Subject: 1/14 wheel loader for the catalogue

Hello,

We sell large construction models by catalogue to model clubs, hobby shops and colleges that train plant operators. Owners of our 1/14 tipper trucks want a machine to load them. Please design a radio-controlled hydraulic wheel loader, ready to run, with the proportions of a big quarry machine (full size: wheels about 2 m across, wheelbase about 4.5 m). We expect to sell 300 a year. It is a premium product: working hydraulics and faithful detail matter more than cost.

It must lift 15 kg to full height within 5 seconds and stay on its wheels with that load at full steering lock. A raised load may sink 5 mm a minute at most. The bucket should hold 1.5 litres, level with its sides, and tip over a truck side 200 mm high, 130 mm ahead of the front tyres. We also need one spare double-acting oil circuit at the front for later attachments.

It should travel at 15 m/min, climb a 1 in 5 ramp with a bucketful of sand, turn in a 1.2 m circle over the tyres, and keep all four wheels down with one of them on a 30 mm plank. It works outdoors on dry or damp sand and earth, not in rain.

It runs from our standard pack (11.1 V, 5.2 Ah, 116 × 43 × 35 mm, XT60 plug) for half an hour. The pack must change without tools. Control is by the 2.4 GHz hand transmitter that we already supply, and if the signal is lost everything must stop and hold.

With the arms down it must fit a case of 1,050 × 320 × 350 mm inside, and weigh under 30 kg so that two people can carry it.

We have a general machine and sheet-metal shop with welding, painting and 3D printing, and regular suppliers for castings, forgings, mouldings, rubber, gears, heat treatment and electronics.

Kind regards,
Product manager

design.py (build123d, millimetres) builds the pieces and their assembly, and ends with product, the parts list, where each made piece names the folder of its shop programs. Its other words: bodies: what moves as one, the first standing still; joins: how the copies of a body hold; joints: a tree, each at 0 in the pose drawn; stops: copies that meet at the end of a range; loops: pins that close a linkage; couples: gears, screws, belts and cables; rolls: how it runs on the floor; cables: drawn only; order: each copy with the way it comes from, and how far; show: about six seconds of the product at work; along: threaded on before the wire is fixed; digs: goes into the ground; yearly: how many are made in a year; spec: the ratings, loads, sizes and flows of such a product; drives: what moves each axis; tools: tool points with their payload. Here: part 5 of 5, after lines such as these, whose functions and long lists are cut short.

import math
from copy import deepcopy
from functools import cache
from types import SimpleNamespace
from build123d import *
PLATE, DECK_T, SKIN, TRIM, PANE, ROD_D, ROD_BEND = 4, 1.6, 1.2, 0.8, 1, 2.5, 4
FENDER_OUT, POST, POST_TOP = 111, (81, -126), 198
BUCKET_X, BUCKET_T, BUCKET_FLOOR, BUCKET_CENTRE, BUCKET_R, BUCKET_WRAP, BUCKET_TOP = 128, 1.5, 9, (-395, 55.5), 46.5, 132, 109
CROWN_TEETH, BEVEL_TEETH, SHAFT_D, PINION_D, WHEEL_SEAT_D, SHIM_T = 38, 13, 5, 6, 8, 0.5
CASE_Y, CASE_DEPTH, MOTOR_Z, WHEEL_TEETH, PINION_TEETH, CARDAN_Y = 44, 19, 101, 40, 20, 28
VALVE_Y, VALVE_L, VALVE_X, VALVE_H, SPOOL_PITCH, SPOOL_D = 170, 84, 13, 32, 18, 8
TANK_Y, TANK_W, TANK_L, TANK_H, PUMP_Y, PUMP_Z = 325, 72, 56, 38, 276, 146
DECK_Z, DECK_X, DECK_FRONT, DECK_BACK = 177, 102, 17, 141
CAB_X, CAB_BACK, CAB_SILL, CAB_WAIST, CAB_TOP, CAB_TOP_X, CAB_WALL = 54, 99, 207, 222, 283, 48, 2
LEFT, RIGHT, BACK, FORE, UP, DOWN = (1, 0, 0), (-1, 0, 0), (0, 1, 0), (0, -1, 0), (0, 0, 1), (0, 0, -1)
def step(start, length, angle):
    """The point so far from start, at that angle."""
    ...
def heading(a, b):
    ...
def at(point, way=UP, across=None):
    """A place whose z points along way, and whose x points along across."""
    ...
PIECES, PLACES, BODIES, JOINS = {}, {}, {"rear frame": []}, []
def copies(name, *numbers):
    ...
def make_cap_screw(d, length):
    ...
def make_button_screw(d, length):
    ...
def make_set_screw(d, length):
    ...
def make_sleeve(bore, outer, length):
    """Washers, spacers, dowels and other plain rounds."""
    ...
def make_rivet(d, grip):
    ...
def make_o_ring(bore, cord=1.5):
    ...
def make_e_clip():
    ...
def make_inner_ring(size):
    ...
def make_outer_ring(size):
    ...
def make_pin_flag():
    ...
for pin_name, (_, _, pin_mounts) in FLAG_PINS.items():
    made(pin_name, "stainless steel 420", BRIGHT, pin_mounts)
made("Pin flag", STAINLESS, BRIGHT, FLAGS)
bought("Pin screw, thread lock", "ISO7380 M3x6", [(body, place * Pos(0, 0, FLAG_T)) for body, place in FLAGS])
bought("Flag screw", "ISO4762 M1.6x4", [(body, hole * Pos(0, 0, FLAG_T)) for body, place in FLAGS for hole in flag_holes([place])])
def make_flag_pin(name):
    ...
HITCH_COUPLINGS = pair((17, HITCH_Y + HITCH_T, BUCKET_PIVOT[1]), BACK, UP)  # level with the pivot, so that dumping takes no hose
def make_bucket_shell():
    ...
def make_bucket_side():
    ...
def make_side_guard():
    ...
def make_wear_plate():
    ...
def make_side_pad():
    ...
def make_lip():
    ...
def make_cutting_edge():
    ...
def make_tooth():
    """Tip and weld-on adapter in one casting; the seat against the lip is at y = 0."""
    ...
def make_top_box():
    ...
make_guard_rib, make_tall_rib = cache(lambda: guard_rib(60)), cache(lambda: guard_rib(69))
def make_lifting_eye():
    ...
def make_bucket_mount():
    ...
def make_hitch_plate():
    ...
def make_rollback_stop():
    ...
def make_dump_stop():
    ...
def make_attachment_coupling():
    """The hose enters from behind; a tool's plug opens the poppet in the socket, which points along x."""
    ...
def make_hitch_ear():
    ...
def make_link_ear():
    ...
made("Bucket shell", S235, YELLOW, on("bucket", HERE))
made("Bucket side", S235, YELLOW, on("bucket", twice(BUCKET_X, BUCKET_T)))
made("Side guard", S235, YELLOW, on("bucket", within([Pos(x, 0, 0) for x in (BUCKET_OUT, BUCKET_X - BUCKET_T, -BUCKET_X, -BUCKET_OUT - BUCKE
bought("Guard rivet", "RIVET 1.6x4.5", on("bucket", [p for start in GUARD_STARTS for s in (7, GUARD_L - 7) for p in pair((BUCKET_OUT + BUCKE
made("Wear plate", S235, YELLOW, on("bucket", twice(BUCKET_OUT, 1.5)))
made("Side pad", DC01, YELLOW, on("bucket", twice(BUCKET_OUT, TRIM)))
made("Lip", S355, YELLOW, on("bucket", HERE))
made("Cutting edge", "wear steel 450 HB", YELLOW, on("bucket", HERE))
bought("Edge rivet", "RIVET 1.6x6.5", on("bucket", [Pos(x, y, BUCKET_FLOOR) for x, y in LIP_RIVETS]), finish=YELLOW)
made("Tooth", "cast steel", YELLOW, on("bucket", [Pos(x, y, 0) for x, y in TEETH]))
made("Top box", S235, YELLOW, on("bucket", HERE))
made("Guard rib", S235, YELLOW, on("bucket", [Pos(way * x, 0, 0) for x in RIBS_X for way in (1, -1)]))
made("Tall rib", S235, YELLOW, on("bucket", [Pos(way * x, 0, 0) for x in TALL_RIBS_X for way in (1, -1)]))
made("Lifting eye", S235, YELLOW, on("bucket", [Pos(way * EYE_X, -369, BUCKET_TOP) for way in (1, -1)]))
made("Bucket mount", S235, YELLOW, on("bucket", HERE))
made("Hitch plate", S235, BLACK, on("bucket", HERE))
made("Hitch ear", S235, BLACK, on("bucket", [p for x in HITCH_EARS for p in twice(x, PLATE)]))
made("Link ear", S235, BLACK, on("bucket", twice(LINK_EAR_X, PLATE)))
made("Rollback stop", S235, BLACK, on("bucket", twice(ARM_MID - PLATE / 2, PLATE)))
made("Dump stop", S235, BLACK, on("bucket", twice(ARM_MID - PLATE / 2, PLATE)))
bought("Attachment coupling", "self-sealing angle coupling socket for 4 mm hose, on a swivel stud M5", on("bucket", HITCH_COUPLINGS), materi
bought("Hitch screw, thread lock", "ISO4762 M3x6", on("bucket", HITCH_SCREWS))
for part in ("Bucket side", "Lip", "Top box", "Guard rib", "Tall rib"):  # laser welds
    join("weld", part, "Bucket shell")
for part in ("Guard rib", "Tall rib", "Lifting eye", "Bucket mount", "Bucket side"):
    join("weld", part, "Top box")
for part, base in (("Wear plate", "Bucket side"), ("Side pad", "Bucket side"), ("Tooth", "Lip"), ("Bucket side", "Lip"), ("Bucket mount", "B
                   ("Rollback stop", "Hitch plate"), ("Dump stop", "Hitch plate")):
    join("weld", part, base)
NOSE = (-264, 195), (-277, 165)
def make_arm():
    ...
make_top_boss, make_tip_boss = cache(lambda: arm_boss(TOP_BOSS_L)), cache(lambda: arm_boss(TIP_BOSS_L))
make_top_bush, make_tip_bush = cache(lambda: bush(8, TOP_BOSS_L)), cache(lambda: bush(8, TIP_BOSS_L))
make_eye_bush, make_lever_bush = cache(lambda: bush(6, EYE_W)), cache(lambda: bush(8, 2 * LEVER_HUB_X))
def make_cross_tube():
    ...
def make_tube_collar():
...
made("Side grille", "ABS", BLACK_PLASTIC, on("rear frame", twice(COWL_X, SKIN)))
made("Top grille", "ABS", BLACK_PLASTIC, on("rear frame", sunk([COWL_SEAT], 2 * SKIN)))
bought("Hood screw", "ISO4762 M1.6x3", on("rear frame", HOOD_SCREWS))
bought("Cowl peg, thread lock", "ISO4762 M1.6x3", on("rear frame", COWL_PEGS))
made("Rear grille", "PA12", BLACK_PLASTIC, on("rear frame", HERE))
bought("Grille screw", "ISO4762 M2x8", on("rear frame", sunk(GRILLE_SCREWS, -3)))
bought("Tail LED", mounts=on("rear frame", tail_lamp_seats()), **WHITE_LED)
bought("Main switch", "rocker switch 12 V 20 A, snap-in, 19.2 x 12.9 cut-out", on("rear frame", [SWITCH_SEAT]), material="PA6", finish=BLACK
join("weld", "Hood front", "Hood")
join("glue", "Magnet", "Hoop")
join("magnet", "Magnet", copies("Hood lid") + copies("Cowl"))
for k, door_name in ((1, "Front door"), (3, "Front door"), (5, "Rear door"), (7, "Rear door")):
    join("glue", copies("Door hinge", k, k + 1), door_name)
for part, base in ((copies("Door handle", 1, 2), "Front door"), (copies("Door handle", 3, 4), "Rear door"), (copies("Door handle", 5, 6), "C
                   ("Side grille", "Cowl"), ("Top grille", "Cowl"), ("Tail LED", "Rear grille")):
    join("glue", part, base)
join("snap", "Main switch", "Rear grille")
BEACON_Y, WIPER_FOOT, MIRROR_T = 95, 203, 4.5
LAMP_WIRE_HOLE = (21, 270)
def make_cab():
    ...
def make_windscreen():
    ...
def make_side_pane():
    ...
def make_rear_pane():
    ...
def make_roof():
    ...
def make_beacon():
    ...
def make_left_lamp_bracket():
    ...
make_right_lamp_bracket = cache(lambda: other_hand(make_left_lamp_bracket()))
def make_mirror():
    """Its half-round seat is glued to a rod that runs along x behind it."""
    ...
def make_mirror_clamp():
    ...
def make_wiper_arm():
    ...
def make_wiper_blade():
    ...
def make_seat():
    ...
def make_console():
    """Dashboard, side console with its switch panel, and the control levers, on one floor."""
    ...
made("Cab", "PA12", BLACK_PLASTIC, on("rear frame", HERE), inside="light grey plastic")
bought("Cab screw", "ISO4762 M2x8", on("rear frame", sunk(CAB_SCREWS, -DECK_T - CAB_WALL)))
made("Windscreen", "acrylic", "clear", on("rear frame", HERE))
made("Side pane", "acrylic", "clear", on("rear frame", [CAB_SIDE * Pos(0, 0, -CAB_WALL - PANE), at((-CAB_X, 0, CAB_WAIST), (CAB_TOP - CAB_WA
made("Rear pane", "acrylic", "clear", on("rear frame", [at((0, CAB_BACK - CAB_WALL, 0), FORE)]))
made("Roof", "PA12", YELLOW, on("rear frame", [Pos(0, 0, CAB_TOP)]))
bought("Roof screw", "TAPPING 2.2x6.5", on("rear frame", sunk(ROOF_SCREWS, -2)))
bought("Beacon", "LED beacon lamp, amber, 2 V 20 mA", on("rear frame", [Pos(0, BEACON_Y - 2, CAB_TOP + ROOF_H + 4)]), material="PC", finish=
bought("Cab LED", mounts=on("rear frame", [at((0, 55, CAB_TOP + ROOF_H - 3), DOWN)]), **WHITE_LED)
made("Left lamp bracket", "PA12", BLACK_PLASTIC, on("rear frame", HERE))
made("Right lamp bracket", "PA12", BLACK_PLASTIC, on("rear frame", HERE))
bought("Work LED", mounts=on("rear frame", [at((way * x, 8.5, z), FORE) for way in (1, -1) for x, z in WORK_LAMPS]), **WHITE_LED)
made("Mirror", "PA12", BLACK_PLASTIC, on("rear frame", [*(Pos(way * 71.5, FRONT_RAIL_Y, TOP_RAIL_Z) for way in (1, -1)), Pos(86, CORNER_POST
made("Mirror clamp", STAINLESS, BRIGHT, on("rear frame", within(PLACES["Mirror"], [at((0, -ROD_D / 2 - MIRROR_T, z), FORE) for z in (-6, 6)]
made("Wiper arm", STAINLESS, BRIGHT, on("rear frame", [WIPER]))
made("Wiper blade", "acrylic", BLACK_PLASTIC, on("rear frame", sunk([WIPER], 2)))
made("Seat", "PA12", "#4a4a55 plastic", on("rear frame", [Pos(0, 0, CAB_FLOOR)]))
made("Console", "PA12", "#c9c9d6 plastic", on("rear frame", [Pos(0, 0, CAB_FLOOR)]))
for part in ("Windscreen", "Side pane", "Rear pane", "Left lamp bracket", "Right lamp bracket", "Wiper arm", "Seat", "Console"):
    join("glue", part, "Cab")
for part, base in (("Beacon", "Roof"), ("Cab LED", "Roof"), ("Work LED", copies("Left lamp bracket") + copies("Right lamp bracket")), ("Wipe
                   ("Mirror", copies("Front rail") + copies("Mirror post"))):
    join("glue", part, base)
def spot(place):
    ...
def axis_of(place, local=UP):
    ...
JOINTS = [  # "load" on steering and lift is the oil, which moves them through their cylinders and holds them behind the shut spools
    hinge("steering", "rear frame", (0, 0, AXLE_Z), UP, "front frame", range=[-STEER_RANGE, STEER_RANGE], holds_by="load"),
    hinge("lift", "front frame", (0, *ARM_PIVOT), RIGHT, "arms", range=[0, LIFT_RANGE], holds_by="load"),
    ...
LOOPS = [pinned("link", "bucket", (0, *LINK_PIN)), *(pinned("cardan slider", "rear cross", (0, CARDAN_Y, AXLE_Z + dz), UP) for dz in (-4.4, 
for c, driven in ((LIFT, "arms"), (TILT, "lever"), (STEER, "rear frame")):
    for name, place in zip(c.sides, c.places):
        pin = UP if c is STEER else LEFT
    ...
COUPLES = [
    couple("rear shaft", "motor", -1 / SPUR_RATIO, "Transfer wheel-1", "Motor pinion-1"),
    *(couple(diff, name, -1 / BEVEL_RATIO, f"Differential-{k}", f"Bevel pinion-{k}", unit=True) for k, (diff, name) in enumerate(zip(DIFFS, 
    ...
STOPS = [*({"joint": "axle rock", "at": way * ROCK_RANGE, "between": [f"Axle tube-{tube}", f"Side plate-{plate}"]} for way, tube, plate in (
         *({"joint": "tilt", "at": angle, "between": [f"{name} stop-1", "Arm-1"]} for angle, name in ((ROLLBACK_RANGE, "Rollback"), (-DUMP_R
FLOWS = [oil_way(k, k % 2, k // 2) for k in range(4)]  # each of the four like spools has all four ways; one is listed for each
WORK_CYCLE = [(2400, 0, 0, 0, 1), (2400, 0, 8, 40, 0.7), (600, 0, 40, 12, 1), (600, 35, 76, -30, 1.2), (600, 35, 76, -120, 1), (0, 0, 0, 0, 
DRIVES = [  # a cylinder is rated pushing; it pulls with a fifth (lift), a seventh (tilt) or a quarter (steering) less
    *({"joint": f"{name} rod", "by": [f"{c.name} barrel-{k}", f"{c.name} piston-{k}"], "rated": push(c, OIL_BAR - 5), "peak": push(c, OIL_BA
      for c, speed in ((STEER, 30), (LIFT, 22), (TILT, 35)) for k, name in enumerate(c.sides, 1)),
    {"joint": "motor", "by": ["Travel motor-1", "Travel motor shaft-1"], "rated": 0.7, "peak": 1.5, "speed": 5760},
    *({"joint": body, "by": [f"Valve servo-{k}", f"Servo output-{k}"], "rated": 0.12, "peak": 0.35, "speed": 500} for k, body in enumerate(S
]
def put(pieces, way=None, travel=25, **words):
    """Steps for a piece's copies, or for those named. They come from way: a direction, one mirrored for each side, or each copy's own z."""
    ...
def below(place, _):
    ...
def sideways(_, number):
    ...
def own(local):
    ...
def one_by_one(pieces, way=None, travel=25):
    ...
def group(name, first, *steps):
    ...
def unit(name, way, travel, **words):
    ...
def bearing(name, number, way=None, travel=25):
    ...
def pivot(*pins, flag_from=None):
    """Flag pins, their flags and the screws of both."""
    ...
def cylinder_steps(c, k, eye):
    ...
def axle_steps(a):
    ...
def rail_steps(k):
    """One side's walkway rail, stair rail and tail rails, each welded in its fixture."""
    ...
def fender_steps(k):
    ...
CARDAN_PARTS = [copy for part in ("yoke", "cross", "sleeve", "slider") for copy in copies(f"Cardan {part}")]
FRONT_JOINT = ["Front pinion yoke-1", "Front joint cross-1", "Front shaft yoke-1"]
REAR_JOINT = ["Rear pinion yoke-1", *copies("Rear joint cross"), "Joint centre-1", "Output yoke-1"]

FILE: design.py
ORDER = [
    *group("bucket", "Bucket shell-1", put("Lip", FORE), put("Top box", BACK), put("Bucket side", sideways), put("Guard rib", UP), put("Tall rib", UP), put("Lifting eye", UP), put("Bucket mount", BACK),
           put("Wear plate", sideways), put("Side pad", sideways), put("Tooth", FORE, 40), put("Cutting edge", DOWN), put("Edge rivet", travel=12),
           put(copies("Side guard", 1, 2, 5, 6), LEFT), put(copies("Side guard", 3, 4, 7, 8), RIGHT), put("Guard rivet", travel=12)),
    *group("hitch", "Hitch plate-1", put("Hitch ear", BACK), put("Link ear", BACK), put("Rollback stop", BACK), put("Dump stop", BACK), put("Attachment coupling")),
    *group("arms", "Cross tube-1", put("Lever ear", FORE), put("Ear gusset", UP), put("Tube collar"), put("Arm", sideways), put("Collar screw"), put("Top boss"), put("Tip boss"), put("Top bush"), put("Tip bush"),
           put(copies("Eye bush", 1, 2)), put("Arm guard", sideways), put("Arm guard screw"), put("Hose clip", travel=8)),
    *group("link", "Link-1", put(copies("Eye bush", 3, 4))),
    *group("lever", "Lever-1", put("Lever bush"), put("Lever ring"), put("Lever sector", LEFT), put("Sector screw"), put("Lever cap", (0, *step((0, 0), 1, heading(*NOSE) - 90))), put("Lever cap screw"),
           unit("link", FORE, 30), pivot("Lever pin-2")),
    *cylinder_steps(LIFT, 0, None), *cylinder_steps(LIFT, 1, None), *cylinder_steps(TILT, 0, 1), *cylinder_steps(STEER, 0, 2), *cylinder_steps(STEER, 1, 3),
    *group("front trunnion", "Trunnion block-1", put(["Trunnion bush-1"])), *group("rear trunnion", "Trunnion block-2", put(["Trunnion bush-2"])),
    *axle_steps(0), *axle_steps(1), *fender_steps(0), *fender_steps(1), *rail_steps(0), *rail_steps(1),
    *group("shaft block", "Shaft block-1", bearing("Shaft bearing", 1)),
    *group("front frame", "Inner plate-1", put(["Upper tongue-1"], RIGHT), put(["Tower top-1"], RIGHT), put(["Tower front-1"], RIGHT), put(["Inner plate-2"], RIGHT),
           put("Tilt ear", UP), put("Front deck", DOWN), put("Tower plate", sideways), put("Lower tongue", DOWN), put("Base lug", DOWN, 40), one_by_one("Hinge bush", travel=8),
           put("Upper pipe", UP), put("Lower pipe", UP), put("Hose union", travel=8),
           unit("left steering cylinder", axis_of(STEER.places[0]), 100), unit("right steering cylinder", axis_of(STEER.places[1]), 100), put("Long clevis pin", travel=30), put(copies("Pin clip", 5, 6), own(RIGHT), 8),
           unit("axle 1", DOWN, 60), put("Axle screw, thread lock"), put(FRONT_JOINT, BACK, 12), unit("shaft block", BACK, 20), put("Shaft block screw"), put("Front shaft", BACK, 90),
           put(copies("Joint set screw, thread lock", 1, 2))),
    *group("output shaft", "Output shaft-1", put("Transfer wheel", FORE, 40), put(["Gear set screw, thread lock-1"], travel=8)),
    *group("motor", "Case cover-1", bearing("Case bearing", 2, FORE), put(["Travel motor-1", "Travel motor shaft-1"], BACK), put("Motor screw"), put("Motor pinion", FORE), put(["Gear set screw, thread lock-2"], travel=8)),
    *group("gearbox", "Transfer case-1", bearing("Case bearing", 1, BACK), unit("output shaft", BACK, 40), unit("motor", BACK, 60), put("Case cover screw"), put(REAR_JOINT, BACK),
           put(CARDAN_PARTS, FORE), put(["Yoke set screw, thread lock-2"], travel=8)),
    *(s for k in (1, 2, 3, 4) for s in group(f"spool {k}", f"Spool-{k}", put(copies("Spool seal", k), DOWN, 40))),
    *group("valve", "Valve block-1", put("Block seal", DOWN, 8), put("Cross plug, thread seal"), put("Port relief"), put("Gallery plug, thread seal"), put("Valve nipple"), put(copies("Supply elbow", 1, 2)), *(unit(f"spool {k}", UP, 40) for k in (1, 2, 3, 4)),
           put("Bridge spacer"), put("Servo bridge"), put("Bridge screw"), *(put([f"Valve servo-{k}", f"Servo output-{k}"]) for k in (1, 2, 3, 4)), put("Servo screw"),
           put("Spool set screw, thread lock")),
    *group("pump", "Pump-1", put(copies("Supply elbow", 3, 5)), put("Suction elbow"), put("Pressure gauge")),
    *group("tray", "Equipment tray-1", unit("valve", UP, 20), put("Valve screw"), unit("pump", UP, 20), put("Pump screw, thread lock"), put("Board spacer"), put("Light board"), put("Board screw"),
           put("Travel controller"), put("Pump controller")),
    *group("tank", "Tank-1", put("Suction nipple"), put("Relief nipple"), put("Tank gasket"), put("Tank lid"), put("Return filter", travel=40), put(["Supply elbow-4"]), put("Filler cap")),
    *group("deck", "Deck-1", put("Deck rivet", travel=8), put("Walkway", BACK), put("Stringer", DOWN), put("Stair tread", UP), put("Left rear fender", LEFT), put("Right rear fender", RIGHT)),
    *group("hood", "Hood-1", put("Hood front", FORE), put("Front door", sideways), put("Rear door", sideways), put("Door hinge"), put(copies("Door handle", 1, 2, 3, 4))),
    *group("cowl", "Cowl-1", put("Cowl door", sideways), put(copies("Door handle", 5, 6)), put("Side grille", sideways), put("Top grille", below), put(copies("Panel rivet")[len(LID_RIVETS):], travel=8)),
    *group("hood lid", "Hood lid-1", put(copies("Panel rivet")[:len(LID_RIVETS)], travel=8)),
    *group("grille", "Rear grille-1", put("Tail LED"), put("Main switch")),
    *group("roof", "Roof-1", put("Beacon"), put("Cab LED")),
    *group("cab", "Cab-1", [{"put": [pane], "path": [inward, [0, 0, 70]]} for pane, inward in (("Rear pane-1", [0, -14, 0]), ("Side pane-1", [-14, 0, 0]), ("Side pane-2", [14, 0, 0]))],
           put("Seat", UP, 110), put("Console", UP, 110), put("Windscreen", FORE), put("Wiper arm"), put("Wiper blade", LEFT),
           put("Left lamp bracket", LEFT), put("Right lamp bracket", RIGHT), put("Work LED")),
    *group("hinge wall", "Bulkhead-1", put("Hinge plate", FORE)),
    {"put": ["Side plate-1"]}, *unit("hinge wall", RIGHT, 25), *put("Tray bar", RIGHT), *put("Tail plate", RIGHT), *put("Belly plate", RIGHT), *put("Ballast bar", RIGHT), *put(["Side plate-2"], RIGHT),
    *put("Steering lug", FORE), *put(copies("Box plate", 1, 2), sideways), *put("Lower box", sideways), *put(copies("Box plate", 3, 4), sideways), *put("Upper box", sideways), *put("Box rivet", travel=8), *put("Arch gusset", BACK),
    *put("Sight glass"), *put("Step lamp", UP),
    {"put": ["@gearbox"], "path": [[0, 88, 0], [0, 0, -90]]}, *put("Case screw"),
    *unit("axle 2", DOWN, 70, aside={copy: [0, -JOINT_SLIDE, 0] for copy in REAR_JOINT}), *put("Trunnion screw, thread lock"), *put(copies("Joint set screw, thread lock", 3, 4)),
    *unit("front frame", FORE, 60), *pivot("Hinge pin-1", "Hinge pin-2"), *put(["Yoke set screw, thread lock-1"], travel=8),
    {"put": copies("Clevis pin", 3, 4), "path": [[0, 0, 22], [0, -30, 0]]}, *put(copies("Pin clip", 3, 4), own(RIGHT), 8),
    *unit("tilt cylinder", FORE, 40), *pivot("Tilt pin-1", flag_from=(0, -1, 1)), *unit("left lift cylinder", (0, -1, 1), 110), *unit("right lift cylinder", (0, -1, 1), 110), *pivot("Cylinder pin-1", "Cylinder pin-2"),
    *unit("arms", FORE, 200), *pivot("Arm pin-1", "Arm pin-2"), *put(copies("Clevis pin", 1, 2), travel=22), *put(copies("Pin clip", 1, 2), own(RIGHT), 8),
    *unit("lever", FORE, 100), *pivot("Bucket pin-3", "Lever pin-1"), *unit("hitch", FORE, 50), *pivot("Bucket pin-1", "Bucket pin-2", "Link pin-1"), *unit("bucket", FORE, 30), *put("Hitch screw, thread lock"),
    *unit("fender 1", LEFT, 30), *unit("fender 2", RIGHT, 30), *put("Fender screw"),
    *put("Inner counterweight", UP, 90), *put("Counterweight", DOWN), *put("Counterweight screw, thread lock", travel=35), *unit("tray", UP, 80), *put("Tray screw"), *unit("tank", UP, 50), *put("Tank screw", travel=55),
    *put("Hoop", travel=70), *put("Hoop screw"), *put("Magnet", travel=8), *put("Cowl peg, thread lock", travel=8),
    *put("Battery shelf", UP, 10), *put("Shelf screw"), *put("Receiver", UP, 50), *put("Fuse holder", UP, 50), *put("Battery connector", UP, 50),
    *unit("deck", UP, 130), *put("Deck screw"), *put("Rear fender screw"),
    *unit("grille", BACK, 30), *put("Grille screw"), *unit("cowl", UP, 140), *unit("hood", UP, 100), *put("Hood screw"),
    *put("Battery", UP, 60), *put("Battery strap", in_place="tied"), *unit("hood lid", UP, 20),
    *unit("walkway rail 1", (1, -1, 0), 20), *unit("walkway rail 2", (-1, -1, 0), 20), *put([f"@stair rail {n}" for n in (1, 2)], UP), *put("Rail screw", travel=8), *put("Mirror clamp", travel=8),
    *put([f"@tail rail {n}" for n in (1, 2, 3, 4)], UP),
    *unit("cab", UP, 130), *put("Cab screw", travel=110), *unit("roof", UP, 20), *put("Roof screw"),
    *(s for k in range(4) for s in unit(f"wheel {k + 1}", axis_of(ENDS[k]), 60)), *put("Wheel bolt"),
]

# ---------------------------------------------------------------- Hoses and wires

def lead(d, finish, start, *legs):
    """A hose or wire from one end, a (body, place) whose z points out, through legs of (body, points), to the other end."""
    *legs, end = legs
    knots = [(start[0], start[1].position), *((body, Vector(p)) for body, points in legs for p in points), (end[0], end[1].position)]
    runs = [(b - a) / ((b - a).length ** 2 if d >= 4 else 1) for (_, a), (_, b) in zip(knots, knots[1:])]  # at a knot, a hose follows the shorter run
    ways = [axis_of(start[1]), *(list((a + b).normalized()) for a, b in zip(runs, runs[1:])), axis_of(end[1], DOWN)]
    return {"d": d, "finish": finish, "through": [[body, list(point), way] for (body, point), way in zip(knots, ways)]}


def hose(*route):
    return lead(4, "black rubber", *route)


def nut(elbow, hose_d=4):
    return elbow * at((11, 0, hose_d / 2 + 2), LEFT)


def tip(nipple):
    return nipple * Pos(0, 0, 9)


def rear(*points, way=1):
    return "rear frame", [(way * x, y, z) for x, y, z in points]


def fore(*points, way=1, body="front frame"):
    return body, [(way * x, y, z) for x, y, z in points]


def beside(body, place, *points):
    return body, [spot(place * Pos(*p)) for p in points]


def terminal(point, way, body="rear frame"):
    return body, at(point, way)


def valve_port(section_name, level, way):
    return "rear frame", tip(VALVE * VALVE_PORTS[SECTIONS.index(section_name), level, way])


def over_hinge(lane, way):
    """Through the bulkhead's top window and over the upper hinge, side by side."""
    return rear((5 + 6 * lane, 85, 160), (3 + 5 * lane, 42, 158), (2.5 + 4.5 * lane, 22, 156.5), way=way)

def hoses():
    """Those that cross the steering hinge lie in a bow there, which straightens at full lock."""
    unions = [("front frame", place * Pos(0, 0, 4)) for place in UNIONS]
    for k, way in enumerate((1, -1)):
        steering, lift = f"{STEER.sides[k]} barrel", f"{LIFT.sides[k]} barrel"
        # The left cylinder's base and the right one's head share a groove of the spool, and the other way round.
        yield hose(valve_port("steering", k, way), rear((34.5, 129, 133 + 12 * k), (35.5, 95, 124), (31, 60, 119), (31, 36, 120), (21, 12, 125), way=way), fore((7, -6, 125), (4, -22, 113), (10, -38, 96), (15, -55, 91), way=way),
                   beside(steering, STEER.places[k], (0, 12, 50)), (steering, nut(STEER.base_ports[k])))
        yield hose(valve_port("steering", 1 - k, way), rear((34, 129, 145 - 14 * k), (32, 95, 118), (31, 60, 109), (31, 36, 108), (22, 18, 114), way=way), fore((9, 6, 114), (8, -1, 100), (21, -11, 90), way=way), (steering, nut(STEER.head_ports[k])))
        yield hose(valve_port("lift", 0, way), rear((36, 147, 141), (36, 122, 147), way=way), over_hinge(3, way), fore((18, 2, 154), (25, -9, 137), (32, -23, 127), (36, -34, 138), way=way), (lift, nut(LIFT.base_ports[k])))
        yield hose(valve_port("lift", 1, way), rear((35, 148, 155), (32, 122, 157), way=way), over_hinge(2, way), fore((11.5, -2, 156), (16, -20, 149), (27, -33, 159), way=way),
                   beside(lift, LIFT.places[k], (-7 * way, 12.5, -6), (-6.5 * way, 11.5, 30), (-6 * way, 11.5, 65)), (lift, nut(LIFT.head_ports[k])))
        # The tilt hoses leave on the left and the auxiliary ones on the right; the upper one of each crosses over.
        y, x = VALVE_Y + SPOOL_YS[2 + k], list(PIPES.values())[k][0]
        down_the_tower = lambda hand: fore((2.5 + 4.5 * k, -22, 157), (x - 2 * k, -51, 147), way=hand)
        yield hose(valve_port(SECTIONS[2 + k], 0, way), rear((36, y - 10, 144), (36, y - 32, 162), (27, 122, 164), way=way), over_hinge(k, way), down_the_tower(way), unions[4 + 3 * k])
        yield hose(valve_port(SECTIONS[2 + k], 1, way), rear((33, y - 8, 159), (31, y - 32, 170), (24, 121, 169 + 2 * k), (4, 104, 166.5 + 4.5 * k), way=way), over_hinge(k, -way), down_the_tower(-way), unions[5 + k])
        yield hose(unions[2 + k], fore(*SPARE_LINE, way=way, body="arms"), ("bucket", tip(HITCH_COUPLINGS[k])))
    yield hose(unions[0], beside("tilt barrel", TILT.places[0], *((-CLAMP_X, 0, CLAMP_AT + dz) for dz in (-4, 1.5, 6))), ("tilt barrel", nut(TILT.head_ports[0])))
    yield hose(unions[1], beside("tilt barrel", TILT.places[0], (21, -12, 47), (20, -5, 58), (15, 6, 62), (8, 15, 56), (3, 17, 44)), ("tilt barrel", nut(TILT.base_ports[0])))
    pressure, back, outlet, filter_inlet, relief = (("rear frame", nut(place)) for place in PLACES["Supply elbow"])
    yield hose(outlet, rear((29, 252, 139), (34, 229, 141)), pressure)
    yield hose(back, rear((-34, 230, 146), (-34, 258, 165), (-28, 280, 193), (-12, 305, 211)), filter_inlet)
    yield hose(relief, ("rear frame", tip(PLACES["Relief nipple"][0])))
    yield lead(SUCTION_D, "black rubber", ("rear frame", tip(PLACES["Suction nipple"][0])), ("rear frame", nut(PLACES["Suction elbow"][0], SUCTION_D)))


def wires():
    battery_end, top, (plug_x, plug_y) = BATTERY_Y - BATTERY[1] / 2, TRAY_TOP + 14, XT60_AT
    red, black = (2.5, "#c02020 rubber"), (2.5, "black rubber")
    lugs = [terminal(spot(SWITCH_SEAT * Pos(x, 0, -17.1)), FORE) for x in (3.5, -3.5)]
    pole = lambda z, way: terminal((plug_x, plug_y + way * XT60[1] / 2, z), (0, way, 0))
    fuse = lambda way: terminal((FUSE_AT[0], FUSE_AT[1] + way * FUSE[1] / 2, 199), (0, way, 0))
    for core, z in ((red, 202), (black, 195)):
        yield lead(*core, terminal((12, battery_end, z + 6), FORE), rear((22, battery_end - 10, z + 6), (plug_x, battery_end + 2, z + 4)), pole(z, -1))
    yield lead(*red, pole(202, 1), fuse(-1))
    yield lead(*red, fuse(1), rear((30, 258, 201), (14, 284, 202), (-14, 310, 202), (-20.5, 335, 204)), lugs[0])
    for way in (1, -1):
        yield lead(*red, lugs[1], rear((-28, 325, 205), (-18, 292, 203), (way * 22, 272, 188), (way * 29, 250, 182), (way * 27, 200, 181), (way * 28, 150, 179), (way * 21, 120, 166)), terminal((way * 17, 112, top), UP))
        yield lead(*black, pole(195, 1), rear((plug_x, BATTERY_Y - 2, 187), (plug_x, plug_y + XT60[1] / 2, 179), (26, 150, 177), (20 + 2 * way, 126, 174), (way * 12, 115, 160)), terminal((way * 12, 112, top), UP))
    # Three phases and the Hall sensors in one sleeve, and three phases in another
    yield lead(4, "black rubber", terminal((12, 90, top), UP), rear((21, 87, 151), (31, 82, 141), (32, 78, 124), (33, 92, 103)), terminal((17.5, 108, MOTOR_Z), LEFT))
    yield lead(3.5, "black rubber", terminal((-5, 120, top), UP), rear((-12, 122, 160), (-19, 140, 172), (-18, 215, 174), (-8, 243, 177)), terminal((0, PUMP_Y - 18, PUMP_Z + 17.5), UP))
    # Three-core leads from the receiver
    sockets = [terminal((RECEIVER_AT[0] + 2 * (k - 3), RECEIVER_AT[1] - RECEIVER[1] / 2, 197), FORE) for k in range(7)]
    through_shelf = (-32, BATTERY_Y + 4, 190)
    for k, servo in enumerate(SERVOS):
        y = servo.position.Y
        yield lead(1.5, "#a05020 plastic", sockets[k], rear(through_shelf, (-22 + k, y + 6 - 2 * k, 184)), ("rear frame", servo * at((SERVO_BODY[0], 0, 13), RIGHT)))
    for socket, end in [(sockets[4], (-6, 92, top)), (sockets[5], (5, 100, top)), *((sockets[6], pad(RADIO_PLUG, pin - 1)) for pin in range(3))]:
        yield lead(1.5 if end[2] == top else 0.8, "#a05020 plastic", socket, rear(through_shelf, (-25, 184, 183), (-22, 150, 181), (-16, 120, 168), (end[0] - 2, end[1] + 8, 158)), terminal(end, UP))


def pad(plug, offset):
    return BOARD_AT[0] + plug[0] + offset * PLUG_PITCH, BOARD_AT[1] + plug[1], TRAY_TOP + BOARD_LIFT + 1.6


def twin_lead(plug, lamp, *legs):
    """A red and a black core from a plug of the light board to the back of a lamp."""
    # The lamps of one plug share one pair of cores, spliced near them; each lamp's lead is drawn all the way
    body = "front frame" if plug in ("head", "marker") else "rear frame"
    for side_of, finish in ((-0.5, "#c02020 plastic"), (0.5, "black plastic")):
        yield lead(0.7, finish, terminal(pad(LAMP_PLUGS[plug], side_of), UP), *legs, (body, lamp * at((0.8 * side_of, 0, 0), DOWN)))


def lamp_leads():
    for plug, name in (("head", "Headlamp LED"), ("marker", "Marker LED")):
        for place in PLACES[name]:
            x, way = place.position.X, math.copysign(1, place.position.X)
            yield from twin_lead(plug, place, rear((-6, 50, 150), (0, 42, 153), (0, 20, 153)),
                                 fore((0, -22, 152), (40, -44, 160), (56, -58, 162), (76, -82, 154), (POST[0], -94, 152), (POST[0], -106, 149.5), (POST[0], -120, 150),
                                      *((*POST, z) for z in (157, 162, 190, POST_TOP + 1)), ((abs(x) + POST[0]) / 2, POST[1] + 2, POST_TOP + 5), way=way))
    up_the_cab = rear((12, 62, 150), (27, 84, 166), (*CAB_WIRE_HOLE, DECK_Z), (33, 92, 200), (34, 92, 268))
    for place in PLACES["Work LED"]:
        x, _, z = place.position
        way = math.copysign(1, x)
        yield from twin_lead("work", place, up_the_cab, rear((33, 78, 279), (way * 35, 40, 279)), rear((42, *LAMP_WIRE_HOLE), (52, *LAMP_WIRE_HOLE), (max(abs(x), 57), 20, z), way=way))
    yield from twin_lead("beacon", PLACES["Beacon"][0], up_the_cab, rear((20, 92, 277), (4, 93, 277), (0, BEACON_Y - 2, CAB_TOP)))
    yield from twin_lead("work", PLACES["Cab LED"][0] * at((0, -LED_H / 2, LED_T / 2), BACK), up_the_cab, rear((26, 84, 282), (4, 70, 288)))
    for place in PLACES["Tail LED"]:
        x, _, z = place.position
        yield from twin_lead("tail", place, rear((20, 70, 165), (32, 120, 171), (33, 160, 181), (33, 215, 182), (32, 265, 182)),
                             rear((34, 284, 189), (46, 302, 186), (50, 338, 182), (51, 360, z), (57, TAIL_LAMP_Y, z), (63, TAIL_LAMP_Y, z), way=math.copysign(1, x)))


# Supply: 11.1 V from the 5.2 Ah pack, 15 A with both motors at work and 10 A on average, through its XT60 plug, the 20 A fuse and the 20 A main switch to the two 40 A controllers.
# The pump's channel is mixed from the four valve channels: it runs only while a spool is open, as fast as the sticks ask, and stands behind its check valve when all are shut.
# 6 V, 5 A from the pump controller's regulator to the receiver, and on its three-core leads to the four valve servos (0.7 A each at stall) and the light board (0.35 A).
# Travel motor: travel controller, sleeved phase and Hall leads. Pump motor: pump controller, sleeved phase leads. Lamps: the light board's outputs, a twin lead each.
# The main switch cuts all drives; without a signal the receiver stops both motors and shuts the spools, which then hold the cylinders.
CABLES = [*hoses(), *wires(), *lamp_leads()]

if __name__ == "__main__":
    assembly = Compound(children=[
        *[place * make_flag_pin("Arm pin") for place in PLACES["Arm pin"]],  # Arm pin
        *[place * make_flag_pin("Cylinder pin") for place in PLACES["Cylinder pin"]],  # Cylinder pin
        *[place * make_flag_pin("Tilt pin") for place in PLACES["Tilt pin"]],  # Tilt pin
        *[place * make_flag_pin("Bucket pin") for place in PLACES["Bucket pin"]],  # Bucket pin
        *[place * make_flag_pin("Lever pin") for place in PLACES["Lever pin"]],  # Lever pin
        *[place * make_flag_pin("Link pin") for place in PLACES["Link pin"]],  # Link pin
        *[place * make_flag_pin("Hinge pin") for place in PLACES["Hinge pin"]],  # Hinge pin
        *[place * make_pin_flag() for place in PLACES["Pin flag"]],  # Pin flag
        *[place * make_button_screw(3, 6) for place in PLACES["Pin screw, thread lock"]],  # Pin screw, thread lock
        *[place * make_cap_screw(1.6, 4) for place in PLACES["Flag screw"]],  # Flag screw
        *[place * make_bucket_shell() for place in PLACES["Bucket shell"]],  # Bucket shell
        *[place * make_bucket_side() for place in PLACES["Bucket side"]],  # Bucket side
        *[place * make_side_guard() for place in PLACES["Side guard"]],  # Side guard
        *[place * make_rivet(1.6, 3 * BUCKET_T) for place in PLACES["Guard rivet"]],  # Guard rivet
        *[place * make_wear_plate() for place in PLACES["Wear plate"]],  # Wear plate
        *[place * make_side_pad() for place in PLACES["Side pad"]],  # Side pad
        *[place * make_lip() for place in PLACES["Lip"]],  # Lip
        *[place * make_cutting_edge() for place in PLACES["Cutting edge"]],  # Cutting edge
        *[place * make_rivet(1.6, 6.5) for place in PLACES["Edge rivet"]],  # Edge rivet
        *[place * make_tooth() for place in PLACES["Tooth"]],  # Tooth
        *[place * make_top_box() for place in PLACES["Top box"]],  # Top box
        *[place * make_guard_rib() for place in PLACES["Guard rib"]],  # Guard rib
        *[place * make_tall_rib() for place in PLACES["Tall rib"]],  # Tall rib
        *[place * make_lifting_eye() for place in PLACES["Lifting eye"]],  # Lifting eye
        *[place * make_bucket_mount() for place in PLACES["Bucket mount"]],  # Bucket mount
        *[place * make_hitch_plate() for place in PLACES["Hitch plate"]],  # Hitch plate
        *[place * make_hitch_ear() for place in PLACES["Hitch ear"]],  # Hitch ear
        *[place * make_link_ear() for place in PLACES["Link ear"]],  # Link ear
        *[place * make_rollback_stop() for place in PLACES["Rollback stop"]],  # Rollback stop
        *[place * make_dump_stop() for place in PLACES["Dump stop"]],  # Dump stop
        *[place * make_attachment_coupling() for place in PLACES["Attachment coupling"]],  # Attachment coupling
        *[place * make_cap_screw(3, 6) for place in PLACES["Hitch screw, thread lock"]],  # Hitch screw, thread lock
        *[place * make_arm() for place in PLACES["Arm"]],  # Arm
        *[place * make_top_boss() for place in PLACES["Top boss"]],  # Top boss
        *[place * make_tip_boss() for place in PLACES["Tip boss"]],  # Tip boss
        *[place * make_top_bush() for place in PLACES["Top bush"]],  # Top bush
        *[place * make_tip_bush() for place in PLACES["Tip bush"]],  # Tip bush
        *[place * make_cross_tube() for place in PLACES["Cross tube"]],  # Cross tube
        *[place * make_tube_collar() for place in PLACES["Tube collar"]],  # Tube collar
        *[place * make_cap_screw(2, 10) for place in PLACES["Collar screw"]],  # Collar screw
        *[place * make_lever_ear() for place in PLACES["Lever ear"]],  # Lever ear
        *[place * make_ear_gusset() for place in PLACES["Ear gusset"]],  # Ear gusset
        *[place * make_arm_guard() for place in PLACES["Arm guard"]],  # Arm guard
        *[place * make_cap_screw(1.6, 6) for place in PLACES["Arm guard screw"]],  # Arm guard screw
        *[place * make_hose_clip() for place in PLACES["Hose clip"]],  # Hose clip
        *[place * make_lever() for place in PLACES["Lever"]],  # Lever
        *[place * make_lever_bush() for place in PLACES["Lever bush"]],  # Lever bush
        *[place * make_lever_ring() for place in PLACES["Lever ring"]],  # Lever ring
        *[place * make_lever_cap() for place in PLACES["Lever cap"]],  # Lever cap
        *[place * make_cap_screw(1.6, 4) for place in PLACES["Lever cap screw"]],  # Lever cap screw
        *[place * make_lever_sector() for place in PLACES["Lever sector"]],  # Lever sector
        *[place * make_cap_screw(1.6, 4) for place in PLACES["Sector screw"]],  # Sector screw
        *[place * make_link() for place in PLACES["Link"]],  # Link
        *[place * make_eye_bush() for place in PLACES["Eye bush"]],  # Eye bush
        *[place * make_tower_plate() for place in PLACES["Tower plate"]],  # Tower plate
        *[place * make_inner_plate() for place in PLACES["Inner plate"]],  # Inner plate
        *[place * make_front_deck() for place in PLACES["Front deck"]],  # Front deck
        *[place * make_lower_tongue() for place in PLACES["Lower tongue"]],  # Lower tongue
        *[place * make_upper_tongue() for place in PLACES["Upper tongue"]],  # Upper tongue
        *[place * make_hinge_bush() for place in PLACES["Hinge bush"]],  # Hinge bush
        *[place * make_tower_top() for place in PLACES["Tower top"]],  # Tower top
        *[place * make_tower_front() for place in PLACES["Tower front"]],  # Tower front
        *[place * make_tilt_ear() for place in PLACES["Tilt ear"]],  # Tilt ear
        *[place * make_base_lug() for place in PLACES["Base lug"]],  # Base lug
        *[place * make_pipe("Upper pipe") for place in PLACES["Upper pipe"]],  # Upper pipe
        *[place * make_pipe("Lower pipe") for place in PLACES["Lower pipe"]],  # Lower pipe
        *[place * make_hose_union() for place in PLACES["Hose union"]],  # Hose union
        *[place * make_front_fender() for place in PLACES["Front fender"]],  # Front fender
        *[place * make_fender_bracket() for place in PLACES["Fender bracket"]],  # Fender bracket
        *[place * make_fender_gusset() for place in PLACES["Fender gusset"]],  # Fender gusset
        *[place * make_button_screw(2.5, 5) for place in PLACES["Fender screw"]],  # Fender screw
        *[place * make_mud_flap() for place in PLACES["Mud flap"]],  # Mud flap
        *[place * make_cap_screw(1.6, 3) for place in PLACES["Flap screw"]],  # Flap screw
        *[place * make_post_foot() for place in PLACES["Post foot"]],  # Post foot
        *[place * make_lamp_post() for place in PLACES["Lamp post"]],  # Lamp post
        *[place * make_cap_screw(1.6, 3) for place in PLACES["Post screw"]],  # Post screw
        *[place * make_grommet() for place in PLACES["Fender grommet"]],  # Fender grommet
        *[place * make_sleeve(3, 4, 42) for place in PLACES["Post sleeve"]],  # Post sleeve
        *[place * make_headlamp() for place in PLACES["Headlamp housing"]],  # Headlamp housing
        *[place * make_led() for place in PLACES["Headlamp LED"]],  # Headlamp LED
        *[place * make_led() for place in PLACES["Marker LED"]],  # Marker LED
        *[place * make_barrel("Lift") for place in PLACES["Lift barrel"]],  # Lift barrel
        *[place * make_gland("Lift") for place in PLACES["Lift gland"]],  # Lift gland
        *[place * make_piston("Lift") for place in PLACES["Lift piston"]],  # Lift piston
        *[place * make_rod("Lift") for place in PLACES["Lift rod"]],  # Lift rod
        *[place * make_o_ring(15) for place in PLACES["Lift piston seal"]],  # Lift piston seal
        *[place * make_o_ring(15) for place in PLACES["Lift gland seal"]],  # Lift gland seal
        *[place * make_o_ring(8) for place in PLACES["Lift rod seal"]],  # Lift rod seal
        *[place * make_wiper(8) for place in PLACES["Lift wiper"]],  # Lift wiper
        *[place * make_elbow() for place in PLACES["Lift elbow"]],  # Lift elbow
        *[place * make_barrel("Tilt") for place in PLACES["Tilt barrel"]],  # Tilt barrel
        *[place * make_gland("Tilt") for place in PLACES["Tilt gland"]],  # Tilt gland
        *[place * make_piston("Tilt") for place in PLACES["Tilt piston"]],  # Tilt piston
        *[place * make_rod("Tilt") for place in PLACES["Tilt rod"]],  # Tilt rod
        *[place * make_o_ring(18) for place in PLACES["Tilt piston seal"]],  # Tilt piston seal
        *[place * make_o_ring(18) for place in PLACES["Tilt gland seal"]],  # Tilt gland seal
        *[place * make_o_ring(8) for place in PLACES["Tilt rod seal"]],  # Tilt rod seal
        *[place * make_wiper(8) for place in PLACES["Tilt wiper"]],  # Tilt wiper
        *[place * make_elbow() for place in PLACES["Tilt elbow"]],  # Tilt elbow
        *[place * make_barrel("Steering") for place in PLACES["Steering barrel"]],  # Steering barrel
        *[place * make_gland("Steering") for place in PLACES["Steering gland"]],  # Steering gland
        *[place * make_piston("Steering") for place in PLACES["Steering piston"]],  # Steering piston
        *[place * make_rod("Steering") for place in PLACES["Steering rod"]],  # Steering rod
        *[place * make_o_ring(9) for place in PLACES["Steering piston seal"]],  # Steering piston seal
        *[place * make_o_ring(9) for place in PLACES["Steering gland seal"]],  # Steering gland seal
        *[place * make_o_ring(6) for place in PLACES["Steering rod seal"]],  # Steering rod seal
        *[place * make_wiper(6) for place in PLACES["Steering wiper"]],  # Steering wiper
        *[place * make_elbow() for place in PLACES["Steering elbow"]],  # Steering elbow
        *[place * make_rod_eye() for place in PLACES["Rod eye"]],  # Rod eye
        *[place * make_eye_bush() for place in PLACES["Rod eye bush"]],  # Rod eye bush
        *[place * make_rod_fork() for place in PLACES["Rod fork"]],  # Rod fork
        *[place * make_base_bush() for place in PLACES["Base bush"]],  # Base bush
        *[place * make_cap_screw(1.6, 16) for place in PLACES["Gland screw"]],  # Gland screw
        *[place * make_bleed_plug() for place in PLACES["Bleed plug"]],  # Bleed plug
        *[place * make_pipe_clamp() for place in PLACES["Pipe clamp"]],  # Pipe clamp
        *[place * make_sleeve(4, 5, 5) for place in PLACES["Clamp sleeve"]],  # Clamp sleeve
        *[place * make_clevis_pin() for place in PLACES["Clevis pin"]],  # Clevis pin
        *[place * make_long_clevis_pin() for place in PLACES["Long clevis pin"]],  # Long clevis pin
        *[place * make_e_clip() for place in PLACES["Pin clip"]],  # Pin clip
        *[place * make_diff_housing() for place in PLACES["Differential housing"]],  # Differential housing
        *[place * make_axle_tube() for place in PLACES["Axle tube"]],  # Axle tube
        *[place * make_cap_screw(2.5, 8) for place in PLACES["Axle tube screw"]],  # Axle tube screw
        *[place * make_pinion_carrier() for place in PLACES["Pinion carrier"]],  # Pinion carrier
        *[place * make_trunnion_stub() for place in PLACES["Trunnion stub"]],  # Trunnion stub
        *[place * make_differential_cover() for place in PLACES["Differential cover"]],  # Differential cover
        *[place * make_cap_screw(2.5, 8) for place in PLACES["Nose screw"]],  # Nose screw

        *[place * make_differential() for place in PLACES["Differential"]],  # Differential
        *[place * make_spider() for place in PLACES["Spider"]],  # Spider
        *[place * make_side_gear() for place in PLACES["Side gear"]],  # Side gear
        *[place * make_bevel_pinion() for place in PLACES["Bevel pinion"]],  # Bevel pinion
        *[place * make_sleeve(10.1, 12.8, SHIM_T) for place in PLACES["Crown shim"]],  # Crown shim
        *[place * make_sleeve(6.1, 8, SHIM_T) for place in PLACES["Pinion shim"]],  # Pinion shim
        *[place * make_inner_ring(6800) for place in PLACES["Differential bearing inner ring"]],  # Differential bearing inner ring
        *[place * make_outer_ring(6800) for place in PLACES["Differential bearing outer ring"]],  # Differential bearing outer ring
        *[place * make_inner_ring(626) for place in PLACES["Pinion bearing inner ring"]],  # Pinion bearing inner ring
        *[place * make_outer_ring(626) for place in PLACES["Pinion bearing outer ring"]],  # Pinion bearing outer ring
        *[place * make_inner_ring(686) for place in PLACES["Nose bearing inner ring"]],  # Nose bearing inner ring
        *[place * make_outer_ring(686) for place in PLACES["Nose bearing outer ring"]],  # Nose bearing outer ring
        *[place * make_inner_ring(685) for place in PLACES["Sun bearing inner ring"]],  # Sun bearing inner ring
        *[place * make_outer_ring(685) for place in PLACES["Sun bearing outer ring"]],  # Sun bearing outer ring
        *[place * make_inner_ring(6801) for place in PLACES["Wheel bearing inner ring"]],  # Wheel bearing inner ring
        *[place * make_outer_ring(6801) for place in PLACES["Wheel bearing outer ring"]],  # Wheel bearing outer ring
        *[place * make_hub_spacer() for place in PLACES["Hub spacer"]],  # Hub spacer
        *[place * make_shaft("Half shaft") for place in PLACES["Half shaft"]],  # Half shaft
        *[place * make_sun_gear() for place in PLACES["Sun gear"]],  # Sun gear
        *[place * make_planet_gear() for place in PLACES["Planet gear"]],  # Planet gear
        *[place * make_sleeve(0, 3, 10) for place in PLACES["Planet pin"]],  # Planet pin
        *[place * make_ring_gear() for place in PLACES["Ring gear"]],  # Ring gear
        *[place * make_planet_carrier() for place in PLACES["Planet carrier"]],  # Planet carrier
        *[place * make_hub_bell() for place in PLACES["Hub bell"]],  # Hub bell
        *[place * make_cap_screw(2, 20) for place in PLACES["Hub screw"]],  # Hub screw
        *[place * make_wheel_hub() for place in PLACES["Wheel hub"]],  # Wheel hub
        *[place * make_sleeve(4.3, HUB_WASHER_D, HUB_WASHER_T) for place in PLACES["Hub washer"]],  # Hub washer
        *[place * make_button_screw(4, 8) for place in PLACES["Hub centre screw, thread lock"]],  # Hub centre screw, thread lock
        *[place * make_hub_cover() for place in PLACES["Hub cover"]],  # Hub cover
        *[place * make_cap_screw(1.6, 6) for place in PLACES["Hub cover screw"]],  # Hub cover screw
        *[place * make_rim() for place in PLACES["Rim"]],  # Rim
        *[place * make_valve_guard() for place in PLACES["Valve guard"]],  # Valve guard
        *[place * make_tyre() for place in PLACES["Tyre"]],  # Tyre
        *[place * make_tyre_foam() for place in PLACES["Tyre foam"]],  # Tyre foam
        *[place * make_cap_screw(1.6, 6) for place in PLACES["Wheel bolt"]],  # Wheel bolt
        *[place * make_cap_screw(4, 10) for place in PLACES["Axle screw, thread lock"]],  # Axle screw, thread lock
        *[place * make_transfer_case() for place in PLACES["Transfer case"]],  # Transfer case
        *[place * make_case_cover() for place in PLACES["Case cover"]],  # Case cover
        *[place * make_cap_screw(3, 12) for place in PLACES["Case cover screw"]],  # Case cover screw
        *[place * make_cap_screw(3, 10) for place in PLACES["Case screw"]],  # Case screw
        *[place * make_inner_ring(685) for place in PLACES["Case bearing inner ring"]],  # Case bearing inner ring
        *[place * make_outer_ring(685) for place in PLACES["Case bearing outer ring"]],  # Case bearing outer ring
        *[place * make_output_shaft() for place in PLACES["Output shaft"]],  # Output shaft
        *[place * make_transfer_wheel() for place in PLACES["Transfer wheel"]],  # Transfer wheel
        *[place * make_motor_pinion() for place in PLACES["Motor pinion"]],  # Motor pinion
        *[place * make_set_screw(3, 4) for place in PLACES["Gear set screw, thread lock"]],  # Gear set screw, thread lock
        *[place * make_travel_motor() for place in PLACES["Travel motor"]],  # Travel motor
        *[place * make_motor_shaft() for place in PLACES["Travel motor shaft"]],  # Travel motor shaft
        *[place * make_cap_screw(3, 8) for place in PLACES["Motor screw"]],  # Motor screw
        *[place * make_shaft("Front shaft") for place in PLACES["Front shaft"]],  # Front shaft
        *[place * make_joint_yoke(PINION_D) for place in PLACES["Front pinion yoke"]],  # Front pinion yoke
        *[place * make_joint_yoke(SHAFT_D, turn=90) for place in PLACES["Front shaft yoke"]],  # Front shaft yoke
        *[place * make_joint_yoke(PINION_D) for place in PLACES["Rear pinion yoke"]],  # Rear pinion yoke
        *[place * make_joint_yoke(SHAFT_D, YOKE_L + JOINT_SLIDE) for place in PLACES["Output yoke"]],  # Output yoke
        *[place * make_cardan_cross() for place in PLACES["Front joint cross"]],  # Front joint cross
        *[place * make_cardan_cross() for place in PLACES["Rear joint cross"]],  # Rear joint cross
        *[place * make_joint_centre() for place in PLACES["Joint centre"]],  # Joint centre
        *[place * make_set_screw(3, 3) for place in PLACES["Joint set screw, thread lock"]],  # Joint set screw, thread lock
        *[place * make_shaft_block() for place in PLACES["Shaft block"]],  # Shaft block
        *[place * make_cap_screw(3, 12) for place in PLACES["Shaft block screw"]],  # Shaft block screw
        *[place * make_inner_ring(685) for place in PLACES["Shaft bearing inner ring"]],  # Shaft bearing inner ring
        *[place * make_outer_ring(685) for place in PLACES["Shaft bearing outer ring"]],  # Shaft bearing outer ring
        *[place * make_cardan_yoke() for place in PLACES["Cardan yoke"]],  # Cardan yoke
        *[place * make_set_screw(3, 3) for place in PLACES["Yoke set screw, thread lock"]],  # Yoke set screw, thread lock
        *[place * make_cardan_cross() for place in PLACES["Cardan cross"]],  # Cardan cross
        *[place * make_cardan_sleeve() for place in PLACES["Cardan sleeve"]],  # Cardan sleeve
        *[place * make_cardan_slider() for place in PLACES["Cardan slider"]],  # Cardan slider
        *[place * make_side_plate() for place in PLACES["Side plate"]],  # Side plate
        *[place * make_bulkhead() for place in PLACES["Bulkhead"]],  # Bulkhead
        *[place * make_hinge_plate() for place in PLACES["Hinge plate"]],  # Hinge plate
        *[place * make_steering_lug() for place in PLACES["Steering lug"]],  # Steering lug
        *[place * make_tray_bar() for place in PLACES["Tray bar"]],  # Tray bar
        *[place * make_tail_plate() for place in PLACES["Tail plate"]],  # Tail plate
        *[place * make_belly_plate() for place in PLACES["Belly plate"]],  # Belly plate
        *[place * make_ballast_bar() for place in PLACES["Ballast bar"]],  # Ballast bar
        *[place * make_lower_box() for place in PLACES["Lower box"]],  # Lower box
        *[place * make_upper_box() for place in PLACES["Upper box"]],  # Upper box
        *[place * make_rivet(1.6, SKIN) for place in PLACES["Box rivet"]],  # Box rivet
        *[place * make_box_plate() for place in PLACES["Box plate"]],  # Box plate
        *[place * make_arch_gusset() for place in PLACES["Arch gusset"]],  # Arch gusset
        *[place * make_sight_glass() for place in PLACES["Sight glass"]],  # Sight glass
        *[place * make_step_lamp() for place in PLACES["Step lamp"]],  # Step lamp
        *[place * make_trunnion_block() for place in PLACES["Trunnion block"]],  # Trunnion block
        *[place * make_trunnion_bush() for place in PLACES["Trunnion bush"]],  # Trunnion bush
        *[place * make_cap_screw(4, 10) for place in PLACES["Trunnion screw, thread lock"]],  # Trunnion screw, thread lock
        *[place * make_counterweight() for place in PLACES["Counterweight"]],  # Counterweight
        *[place * make_inner_counterweight() for place in PLACES["Inner counterweight"]],  # Inner counterweight
        *[place * make_cap_screw(4, 30) for place in PLACES["Counterweight screw, thread lock"]],  # Counterweight screw, thread lock
        *[place * make_equipment_tray() for place in PLACES["Equipment tray"]],  # Equipment tray
        *[place * make_cap_screw(3, 6) for place in PLACES["Tray screw"]],  # Tray screw
        *[place * make_valve_block() for place in PLACES["Valve block"]],  # Valve block
        *[place * make_cap_screw(3, 8) for place in PLACES["Valve screw"]],  # Valve screw
        *[place * make_spool() for place in PLACES["Spool"]],  # Spool
        *[place * make_o_ring(5.5) for place in PLACES["Spool seal"]],  # Spool seal
        *[place * make_o_ring(8) for place in PLACES["Block seal"]],  # Block seal
        *[place * make_set_screw(3, 3) for place in PLACES["Cross plug, thread seal"]],  # Cross plug, thread seal
        *[place * make_port_relief() for place in PLACES["Port relief"]],  # Port relief
        *[place * make_set_screw(5, 4) for place in PLACES["Gallery plug, thread seal"]],  # Gallery plug, thread seal
        *[place * make_nipple() for place in PLACES["Valve nipple"]],  # Valve nipple
        *[place * make_nipple(SUCTION_D) for place in PLACES["Suction nipple"]],  # Suction nipple
        *[place * make_nipple() for place in PLACES["Relief nipple"]],  # Relief nipple
        *[place * make_elbow(SUCTION_D) for place in PLACES["Suction elbow"]],  # Suction elbow
        *[place * make_elbow() for place in PLACES["Supply elbow"]],  # Supply elbow
        *[place * make_servo_bridge() for place in PLACES["Servo bridge"]],  # Servo bridge
        *[place * make_sleeve(3.2, 7, 10) for place in PLACES["Bridge spacer"]],  # Bridge spacer
        *[place * make_cap_screw(3, 16) for place in PLACES["Bridge screw"]],  # Bridge screw
        *[place * make_servo() for place in PLACES["Valve servo"]],  # Valve servo
        *[place * make_sleeve(0, 4.8, 7.7) for place in PLACES["Servo output"]],  # Servo output
        *[place * make_set_screw(2, 3) for place in PLACES["Spool set screw, thread lock"]],  # Spool set screw, thread lock
        *[place * make_cap_screw(2, 4) for place in PLACES["Servo screw"]],  # Servo screw
        *[place * make_pump() for place in PLACES["Pump"]],  # Pump
        *[place * make_cap_screw(3, 8) for place in PLACES["Pump screw, thread lock"]],  # Pump screw, thread lock
        *[place * make_gauge() for place in PLACES["Pressure gauge"]],  # Pressure gauge
        *[place * make_tank() for place in PLACES["Tank"]],  # Tank
        *[place * make_tank_gasket() for place in PLACES["Tank gasket"]],  # Tank gasket
        *[place * make_tank_lid() for place in PLACES["Tank lid"]],  # Tank lid
        *[place * make_cap_screw(3, 50) for place in PLACES["Tank screw"]],  # Tank screw
        *[place * make_filler_cap() for place in PLACES["Filler cap"]],  # Filler cap
        *[place * make_return_filter() for place in PLACES["Return filter"]],  # Return filter
        *[place * make_battery_shelf() for place in PLACES["Battery shelf"]],  # Battery shelf
        *[place * make_cap_screw(2, 6) for place in PLACES["Shelf screw"]],  # Shelf screw

        *[place * make_unit(*BATTERY, 3) for place in PLACES["Battery"]],  # Battery
        *[place * make_battery_strap() for place in PLACES["Battery strap"]],  # Battery strap
        *[place * make_unit(*XT60) for place in PLACES["Battery connector"]],  # Battery connector
        *[place * make_unit(24, 42, 14) for place in PLACES["Travel controller"]],  # Travel controller
        *[place * make_unit(24, 42, 14) for place in PLACES["Pump controller"]],  # Pump controller
        *[place * make_unit(*RECEIVER) for place in PLACES["Receiver"]],  # Receiver
        *[place * make_unit(*FUSE) for place in PLACES["Fuse holder"]],  # Fuse holder
        *[place * make_light_board() for place in PLACES["Light board"]],  # Light board
        *[place * make_sleeve(2.7, 5, BOARD_LIFT) for place in PLACES["Board spacer"]],  # Board spacer
        *[place * make_cap_screw(2.5, 8) for place in PLACES["Board screw"]],  # Board screw
        *[place * make_deck() for place in PLACES["Deck"]],  # Deck
        *[place * make_walkway() for place in PLACES["Walkway"]],  # Walkway
        *[place * make_rivet(1.6, DECK_T) for place in PLACES["Deck rivet"]],  # Deck rivet
        *[place * make_stringer() for place in PLACES["Stringer"]],  # Stringer
        *[place * make_stair_tread() for place in PLACES["Stair tread"]],  # Stair tread
        *[place * make_left_rear_fender() for place in PLACES["Left rear fender"]],  # Left rear fender
        *[place * make_right_rear_fender() for place in PLACES["Right rear fender"]],  # Right rear fender
        *[place * make_cap_screw(2, 6) for place in PLACES["Deck screw"]],  # Deck screw
        *[place * make_button_screw(2.5, 6) for place in PLACES["Rear fender screw"]],  # Rear fender screw
        *[place * make_rail_foot() for place in PLACES["Rail foot"]],  # Rail foot
        *[place * make_cap_screw(1.6, 3) for place in PLACES["Rail screw"]],  # Rail screw
        *[place * make_kick_strip() for place in PLACES["Kick strip"]],  # Kick strip
        *[place * make_rail("Rail post") for place in PLACES["Rail post"]],  # Rail post
        *[place * make_rail("Short post") for place in PLACES["Short post"]],  # Short post
        *[place * make_rail("Side rail") for place in PLACES["Side rail"]],  # Side rail
        *[place * make_rail("Front rail") for place in PLACES["Front rail"]],  # Front rail
        *[place * make_rail("Mirror post") for place in PLACES["Mirror post"]],  # Mirror post
        *[place * make_rail("Stair rail") for place in PLACES["Stair rail"]],  # Stair rail
        *[place * make_rail("Stair mid rail") for place in PLACES["Stair mid rail"]],  # Stair mid rail
        *[place * make_rail("Stair post") for place in PLACES["Stair post"]],  # Stair post
        *[place * make_rail("Stair brace") for place in PLACES["Stair brace"]],  # Stair brace
        *[place * make_rail("Tail rail") for place in PLACES["Tail rail"]],  # Tail rail
        *[place * make_rail("Tail bar") for place in PLACES["Tail bar"]],  # Tail bar
        *[place * make_rail("Rail post") for place in PLACES["Corner post"]],  # Corner post
        *[place * make_hoop() for place in PLACES["Hoop"]],  # Hoop
        *[place * make_button_screw(3, 5) for place in PLACES["Hoop screw"]],  # Hoop screw
        *[place * make_hood() for place in PLACES["Hood"]],  # Hood
        *[place * make_hood_front() for place in PLACES["Hood front"]],  # Hood front
        *[place * make_hood_lid() for place in PLACES["Hood lid"]],  # Hood lid
        *[place * make_sleeve(0, MAGNET_D, MAGNET_T) for place in PLACES["Magnet"]],  # Magnet
        *[place * make_rivet(1.6, SKIN) for place in PLACES["Panel rivet"]],  # Panel rivet
        *[place * make_cowl() for place in PLACES["Cowl"]],  # Cowl
        *[place * make_door("Front door") for place in PLACES["Front door"]],  # Front door
        *[place * make_door("Rear door") for place in PLACES["Rear door"]],  # Rear door
        *[place * make_door("Cowl door") for place in PLACES["Cowl door"]],  # Cowl door
        *[place * make_door_hinge() for place in PLACES["Door hinge"]],  # Door hinge
        *[place * make_door_handle() for place in PLACES["Door handle"]],  # Door handle
        *[place * make_side_grille() for place in PLACES["Side grille"]],  # Side grille
        *[place * make_top_grille() for place in PLACES["Top grille"]],  # Top grille
        *[place * make_cap_screw(1.6, 3) for place in PLACES["Hood screw"]],  # Hood screw
        *[place * make_cap_screw(1.6, 3) for place in PLACES["Cowl peg, thread lock"]],  # Cowl peg, thread lock
        *[place * make_rear_grille() for place in PLACES["Rear grille"]],  # Rear grille
        *[place * make_cap_screw(2, 8) for place in PLACES["Grille screw"]],  # Grille screw
        *[place * make_led() for place in PLACES["Tail LED"]],  # Tail LED
        *[place * make_main_switch() for place in PLACES["Main switch"]],  # Main switch
        *[place * make_cab() for place in PLACES["Cab"]],  # Cab
        *[place * make_cap_screw(2, 8) for place in PLACES["Cab screw"]],  # Cab screw
        *[place * make_windscreen() for place in PLACES["Windscreen"]],  # Windscreen
        *[place * make_side_pane() for place in PLACES["Side pane"]],  # Side pane
        *[place * make_rear_pane() for place in PLACES["Rear pane"]],  # Rear pane
        *[place * make_roof() for place in PLACES["Roof"]],  # Roof
        *[place * make_button_screw(2.2, 6.5) for place in PLACES["Roof screw"]],  # Roof screw
        *[place * make_beacon() for place in PLACES["Beacon"]],  # Beacon
        *[place * make_led() for place in PLACES["Cab LED"]],  # Cab LED
        *[place * make_left_lamp_bracket() for place in PLACES["Left lamp bracket"]],  # Left lamp bracket
        *[place * make_right_lamp_bracket() for place in PLACES["Right lamp bracket"]],  # Right lamp bracket
        *[place * make_led() for place in PLACES["Work LED"]],  # Work LED
        *[place * make_mirror() for place in PLACES["Mirror"]],  # Mirror
        *[place * make_mirror_clamp() for place in PLACES["Mirror clamp"]],  # Mirror clamp
        *[place * make_wiper_arm() for place in PLACES["Wiper arm"]],  # Wiper arm
        *[place * make_wiper_blade() for place in PLACES["Wiper blade"]],  # Wiper blade
        *[place * make_seat() for place in PLACES["Seat"]],  # Seat
        *[place * make_console() for place in PLACES["Console"]],  # Console
    ])

product = {
    "name": "RC hydraulic wheel loader, 1/14", "yearly": 300,
    "pieces": PIECES, "bodies": BODIES, "joins": JOINS, "joints": JOINTS, "loops": LOOPS, "couples": COUPLES, "stops": STOPS, "drives": DRIVES,
    "rolls": {"along": list(FORE), "wheels": [[wheel, f"Tyre-{k}"] for k, wheel in enumerate(WHEELS, 1)], "driven_by": WHEELS[3]},  # all four wheels drive
    "tools": [{"on": "Bucket shell-1", "at": [0, BUCKET_CENTRE[0] - 10, BUCKET_CENTRE[1]], "payload_kg": 15}],
    "digs": copies("Tooth"),
    "cables": CABLES, "order": ORDER,
    "show": [{"light": True, "seconds": 0.2}, *({"move": dict(zip(("motor", "steering", "lift", "tilt"), pose)), "seconds": seconds} for *pose, seconds in WORK_CYCLE)],
    "spec": {"size": [903, 280, 308], "grams": 24700, "volts": 11.1, "run_hours": 0.5, "flows": FLOWS,
             "loads": [{"in": "Tank-1", "bar": 0.1}, {"in": "Tank lid-1", "bar": 0.1}, *({"in": f"{name}-1", "bar": OIL_BAR} for name in ("Lift barrel", "Steering barrel")),
                       *({"in": f"{name}-1", "bar": TILT_RELIEF_BAR} for name in ("Tilt barrel", "Valve block")),
                       {"on": "Bucket shell-1", "newtons": 150, "way": list(DOWN)}]},
}
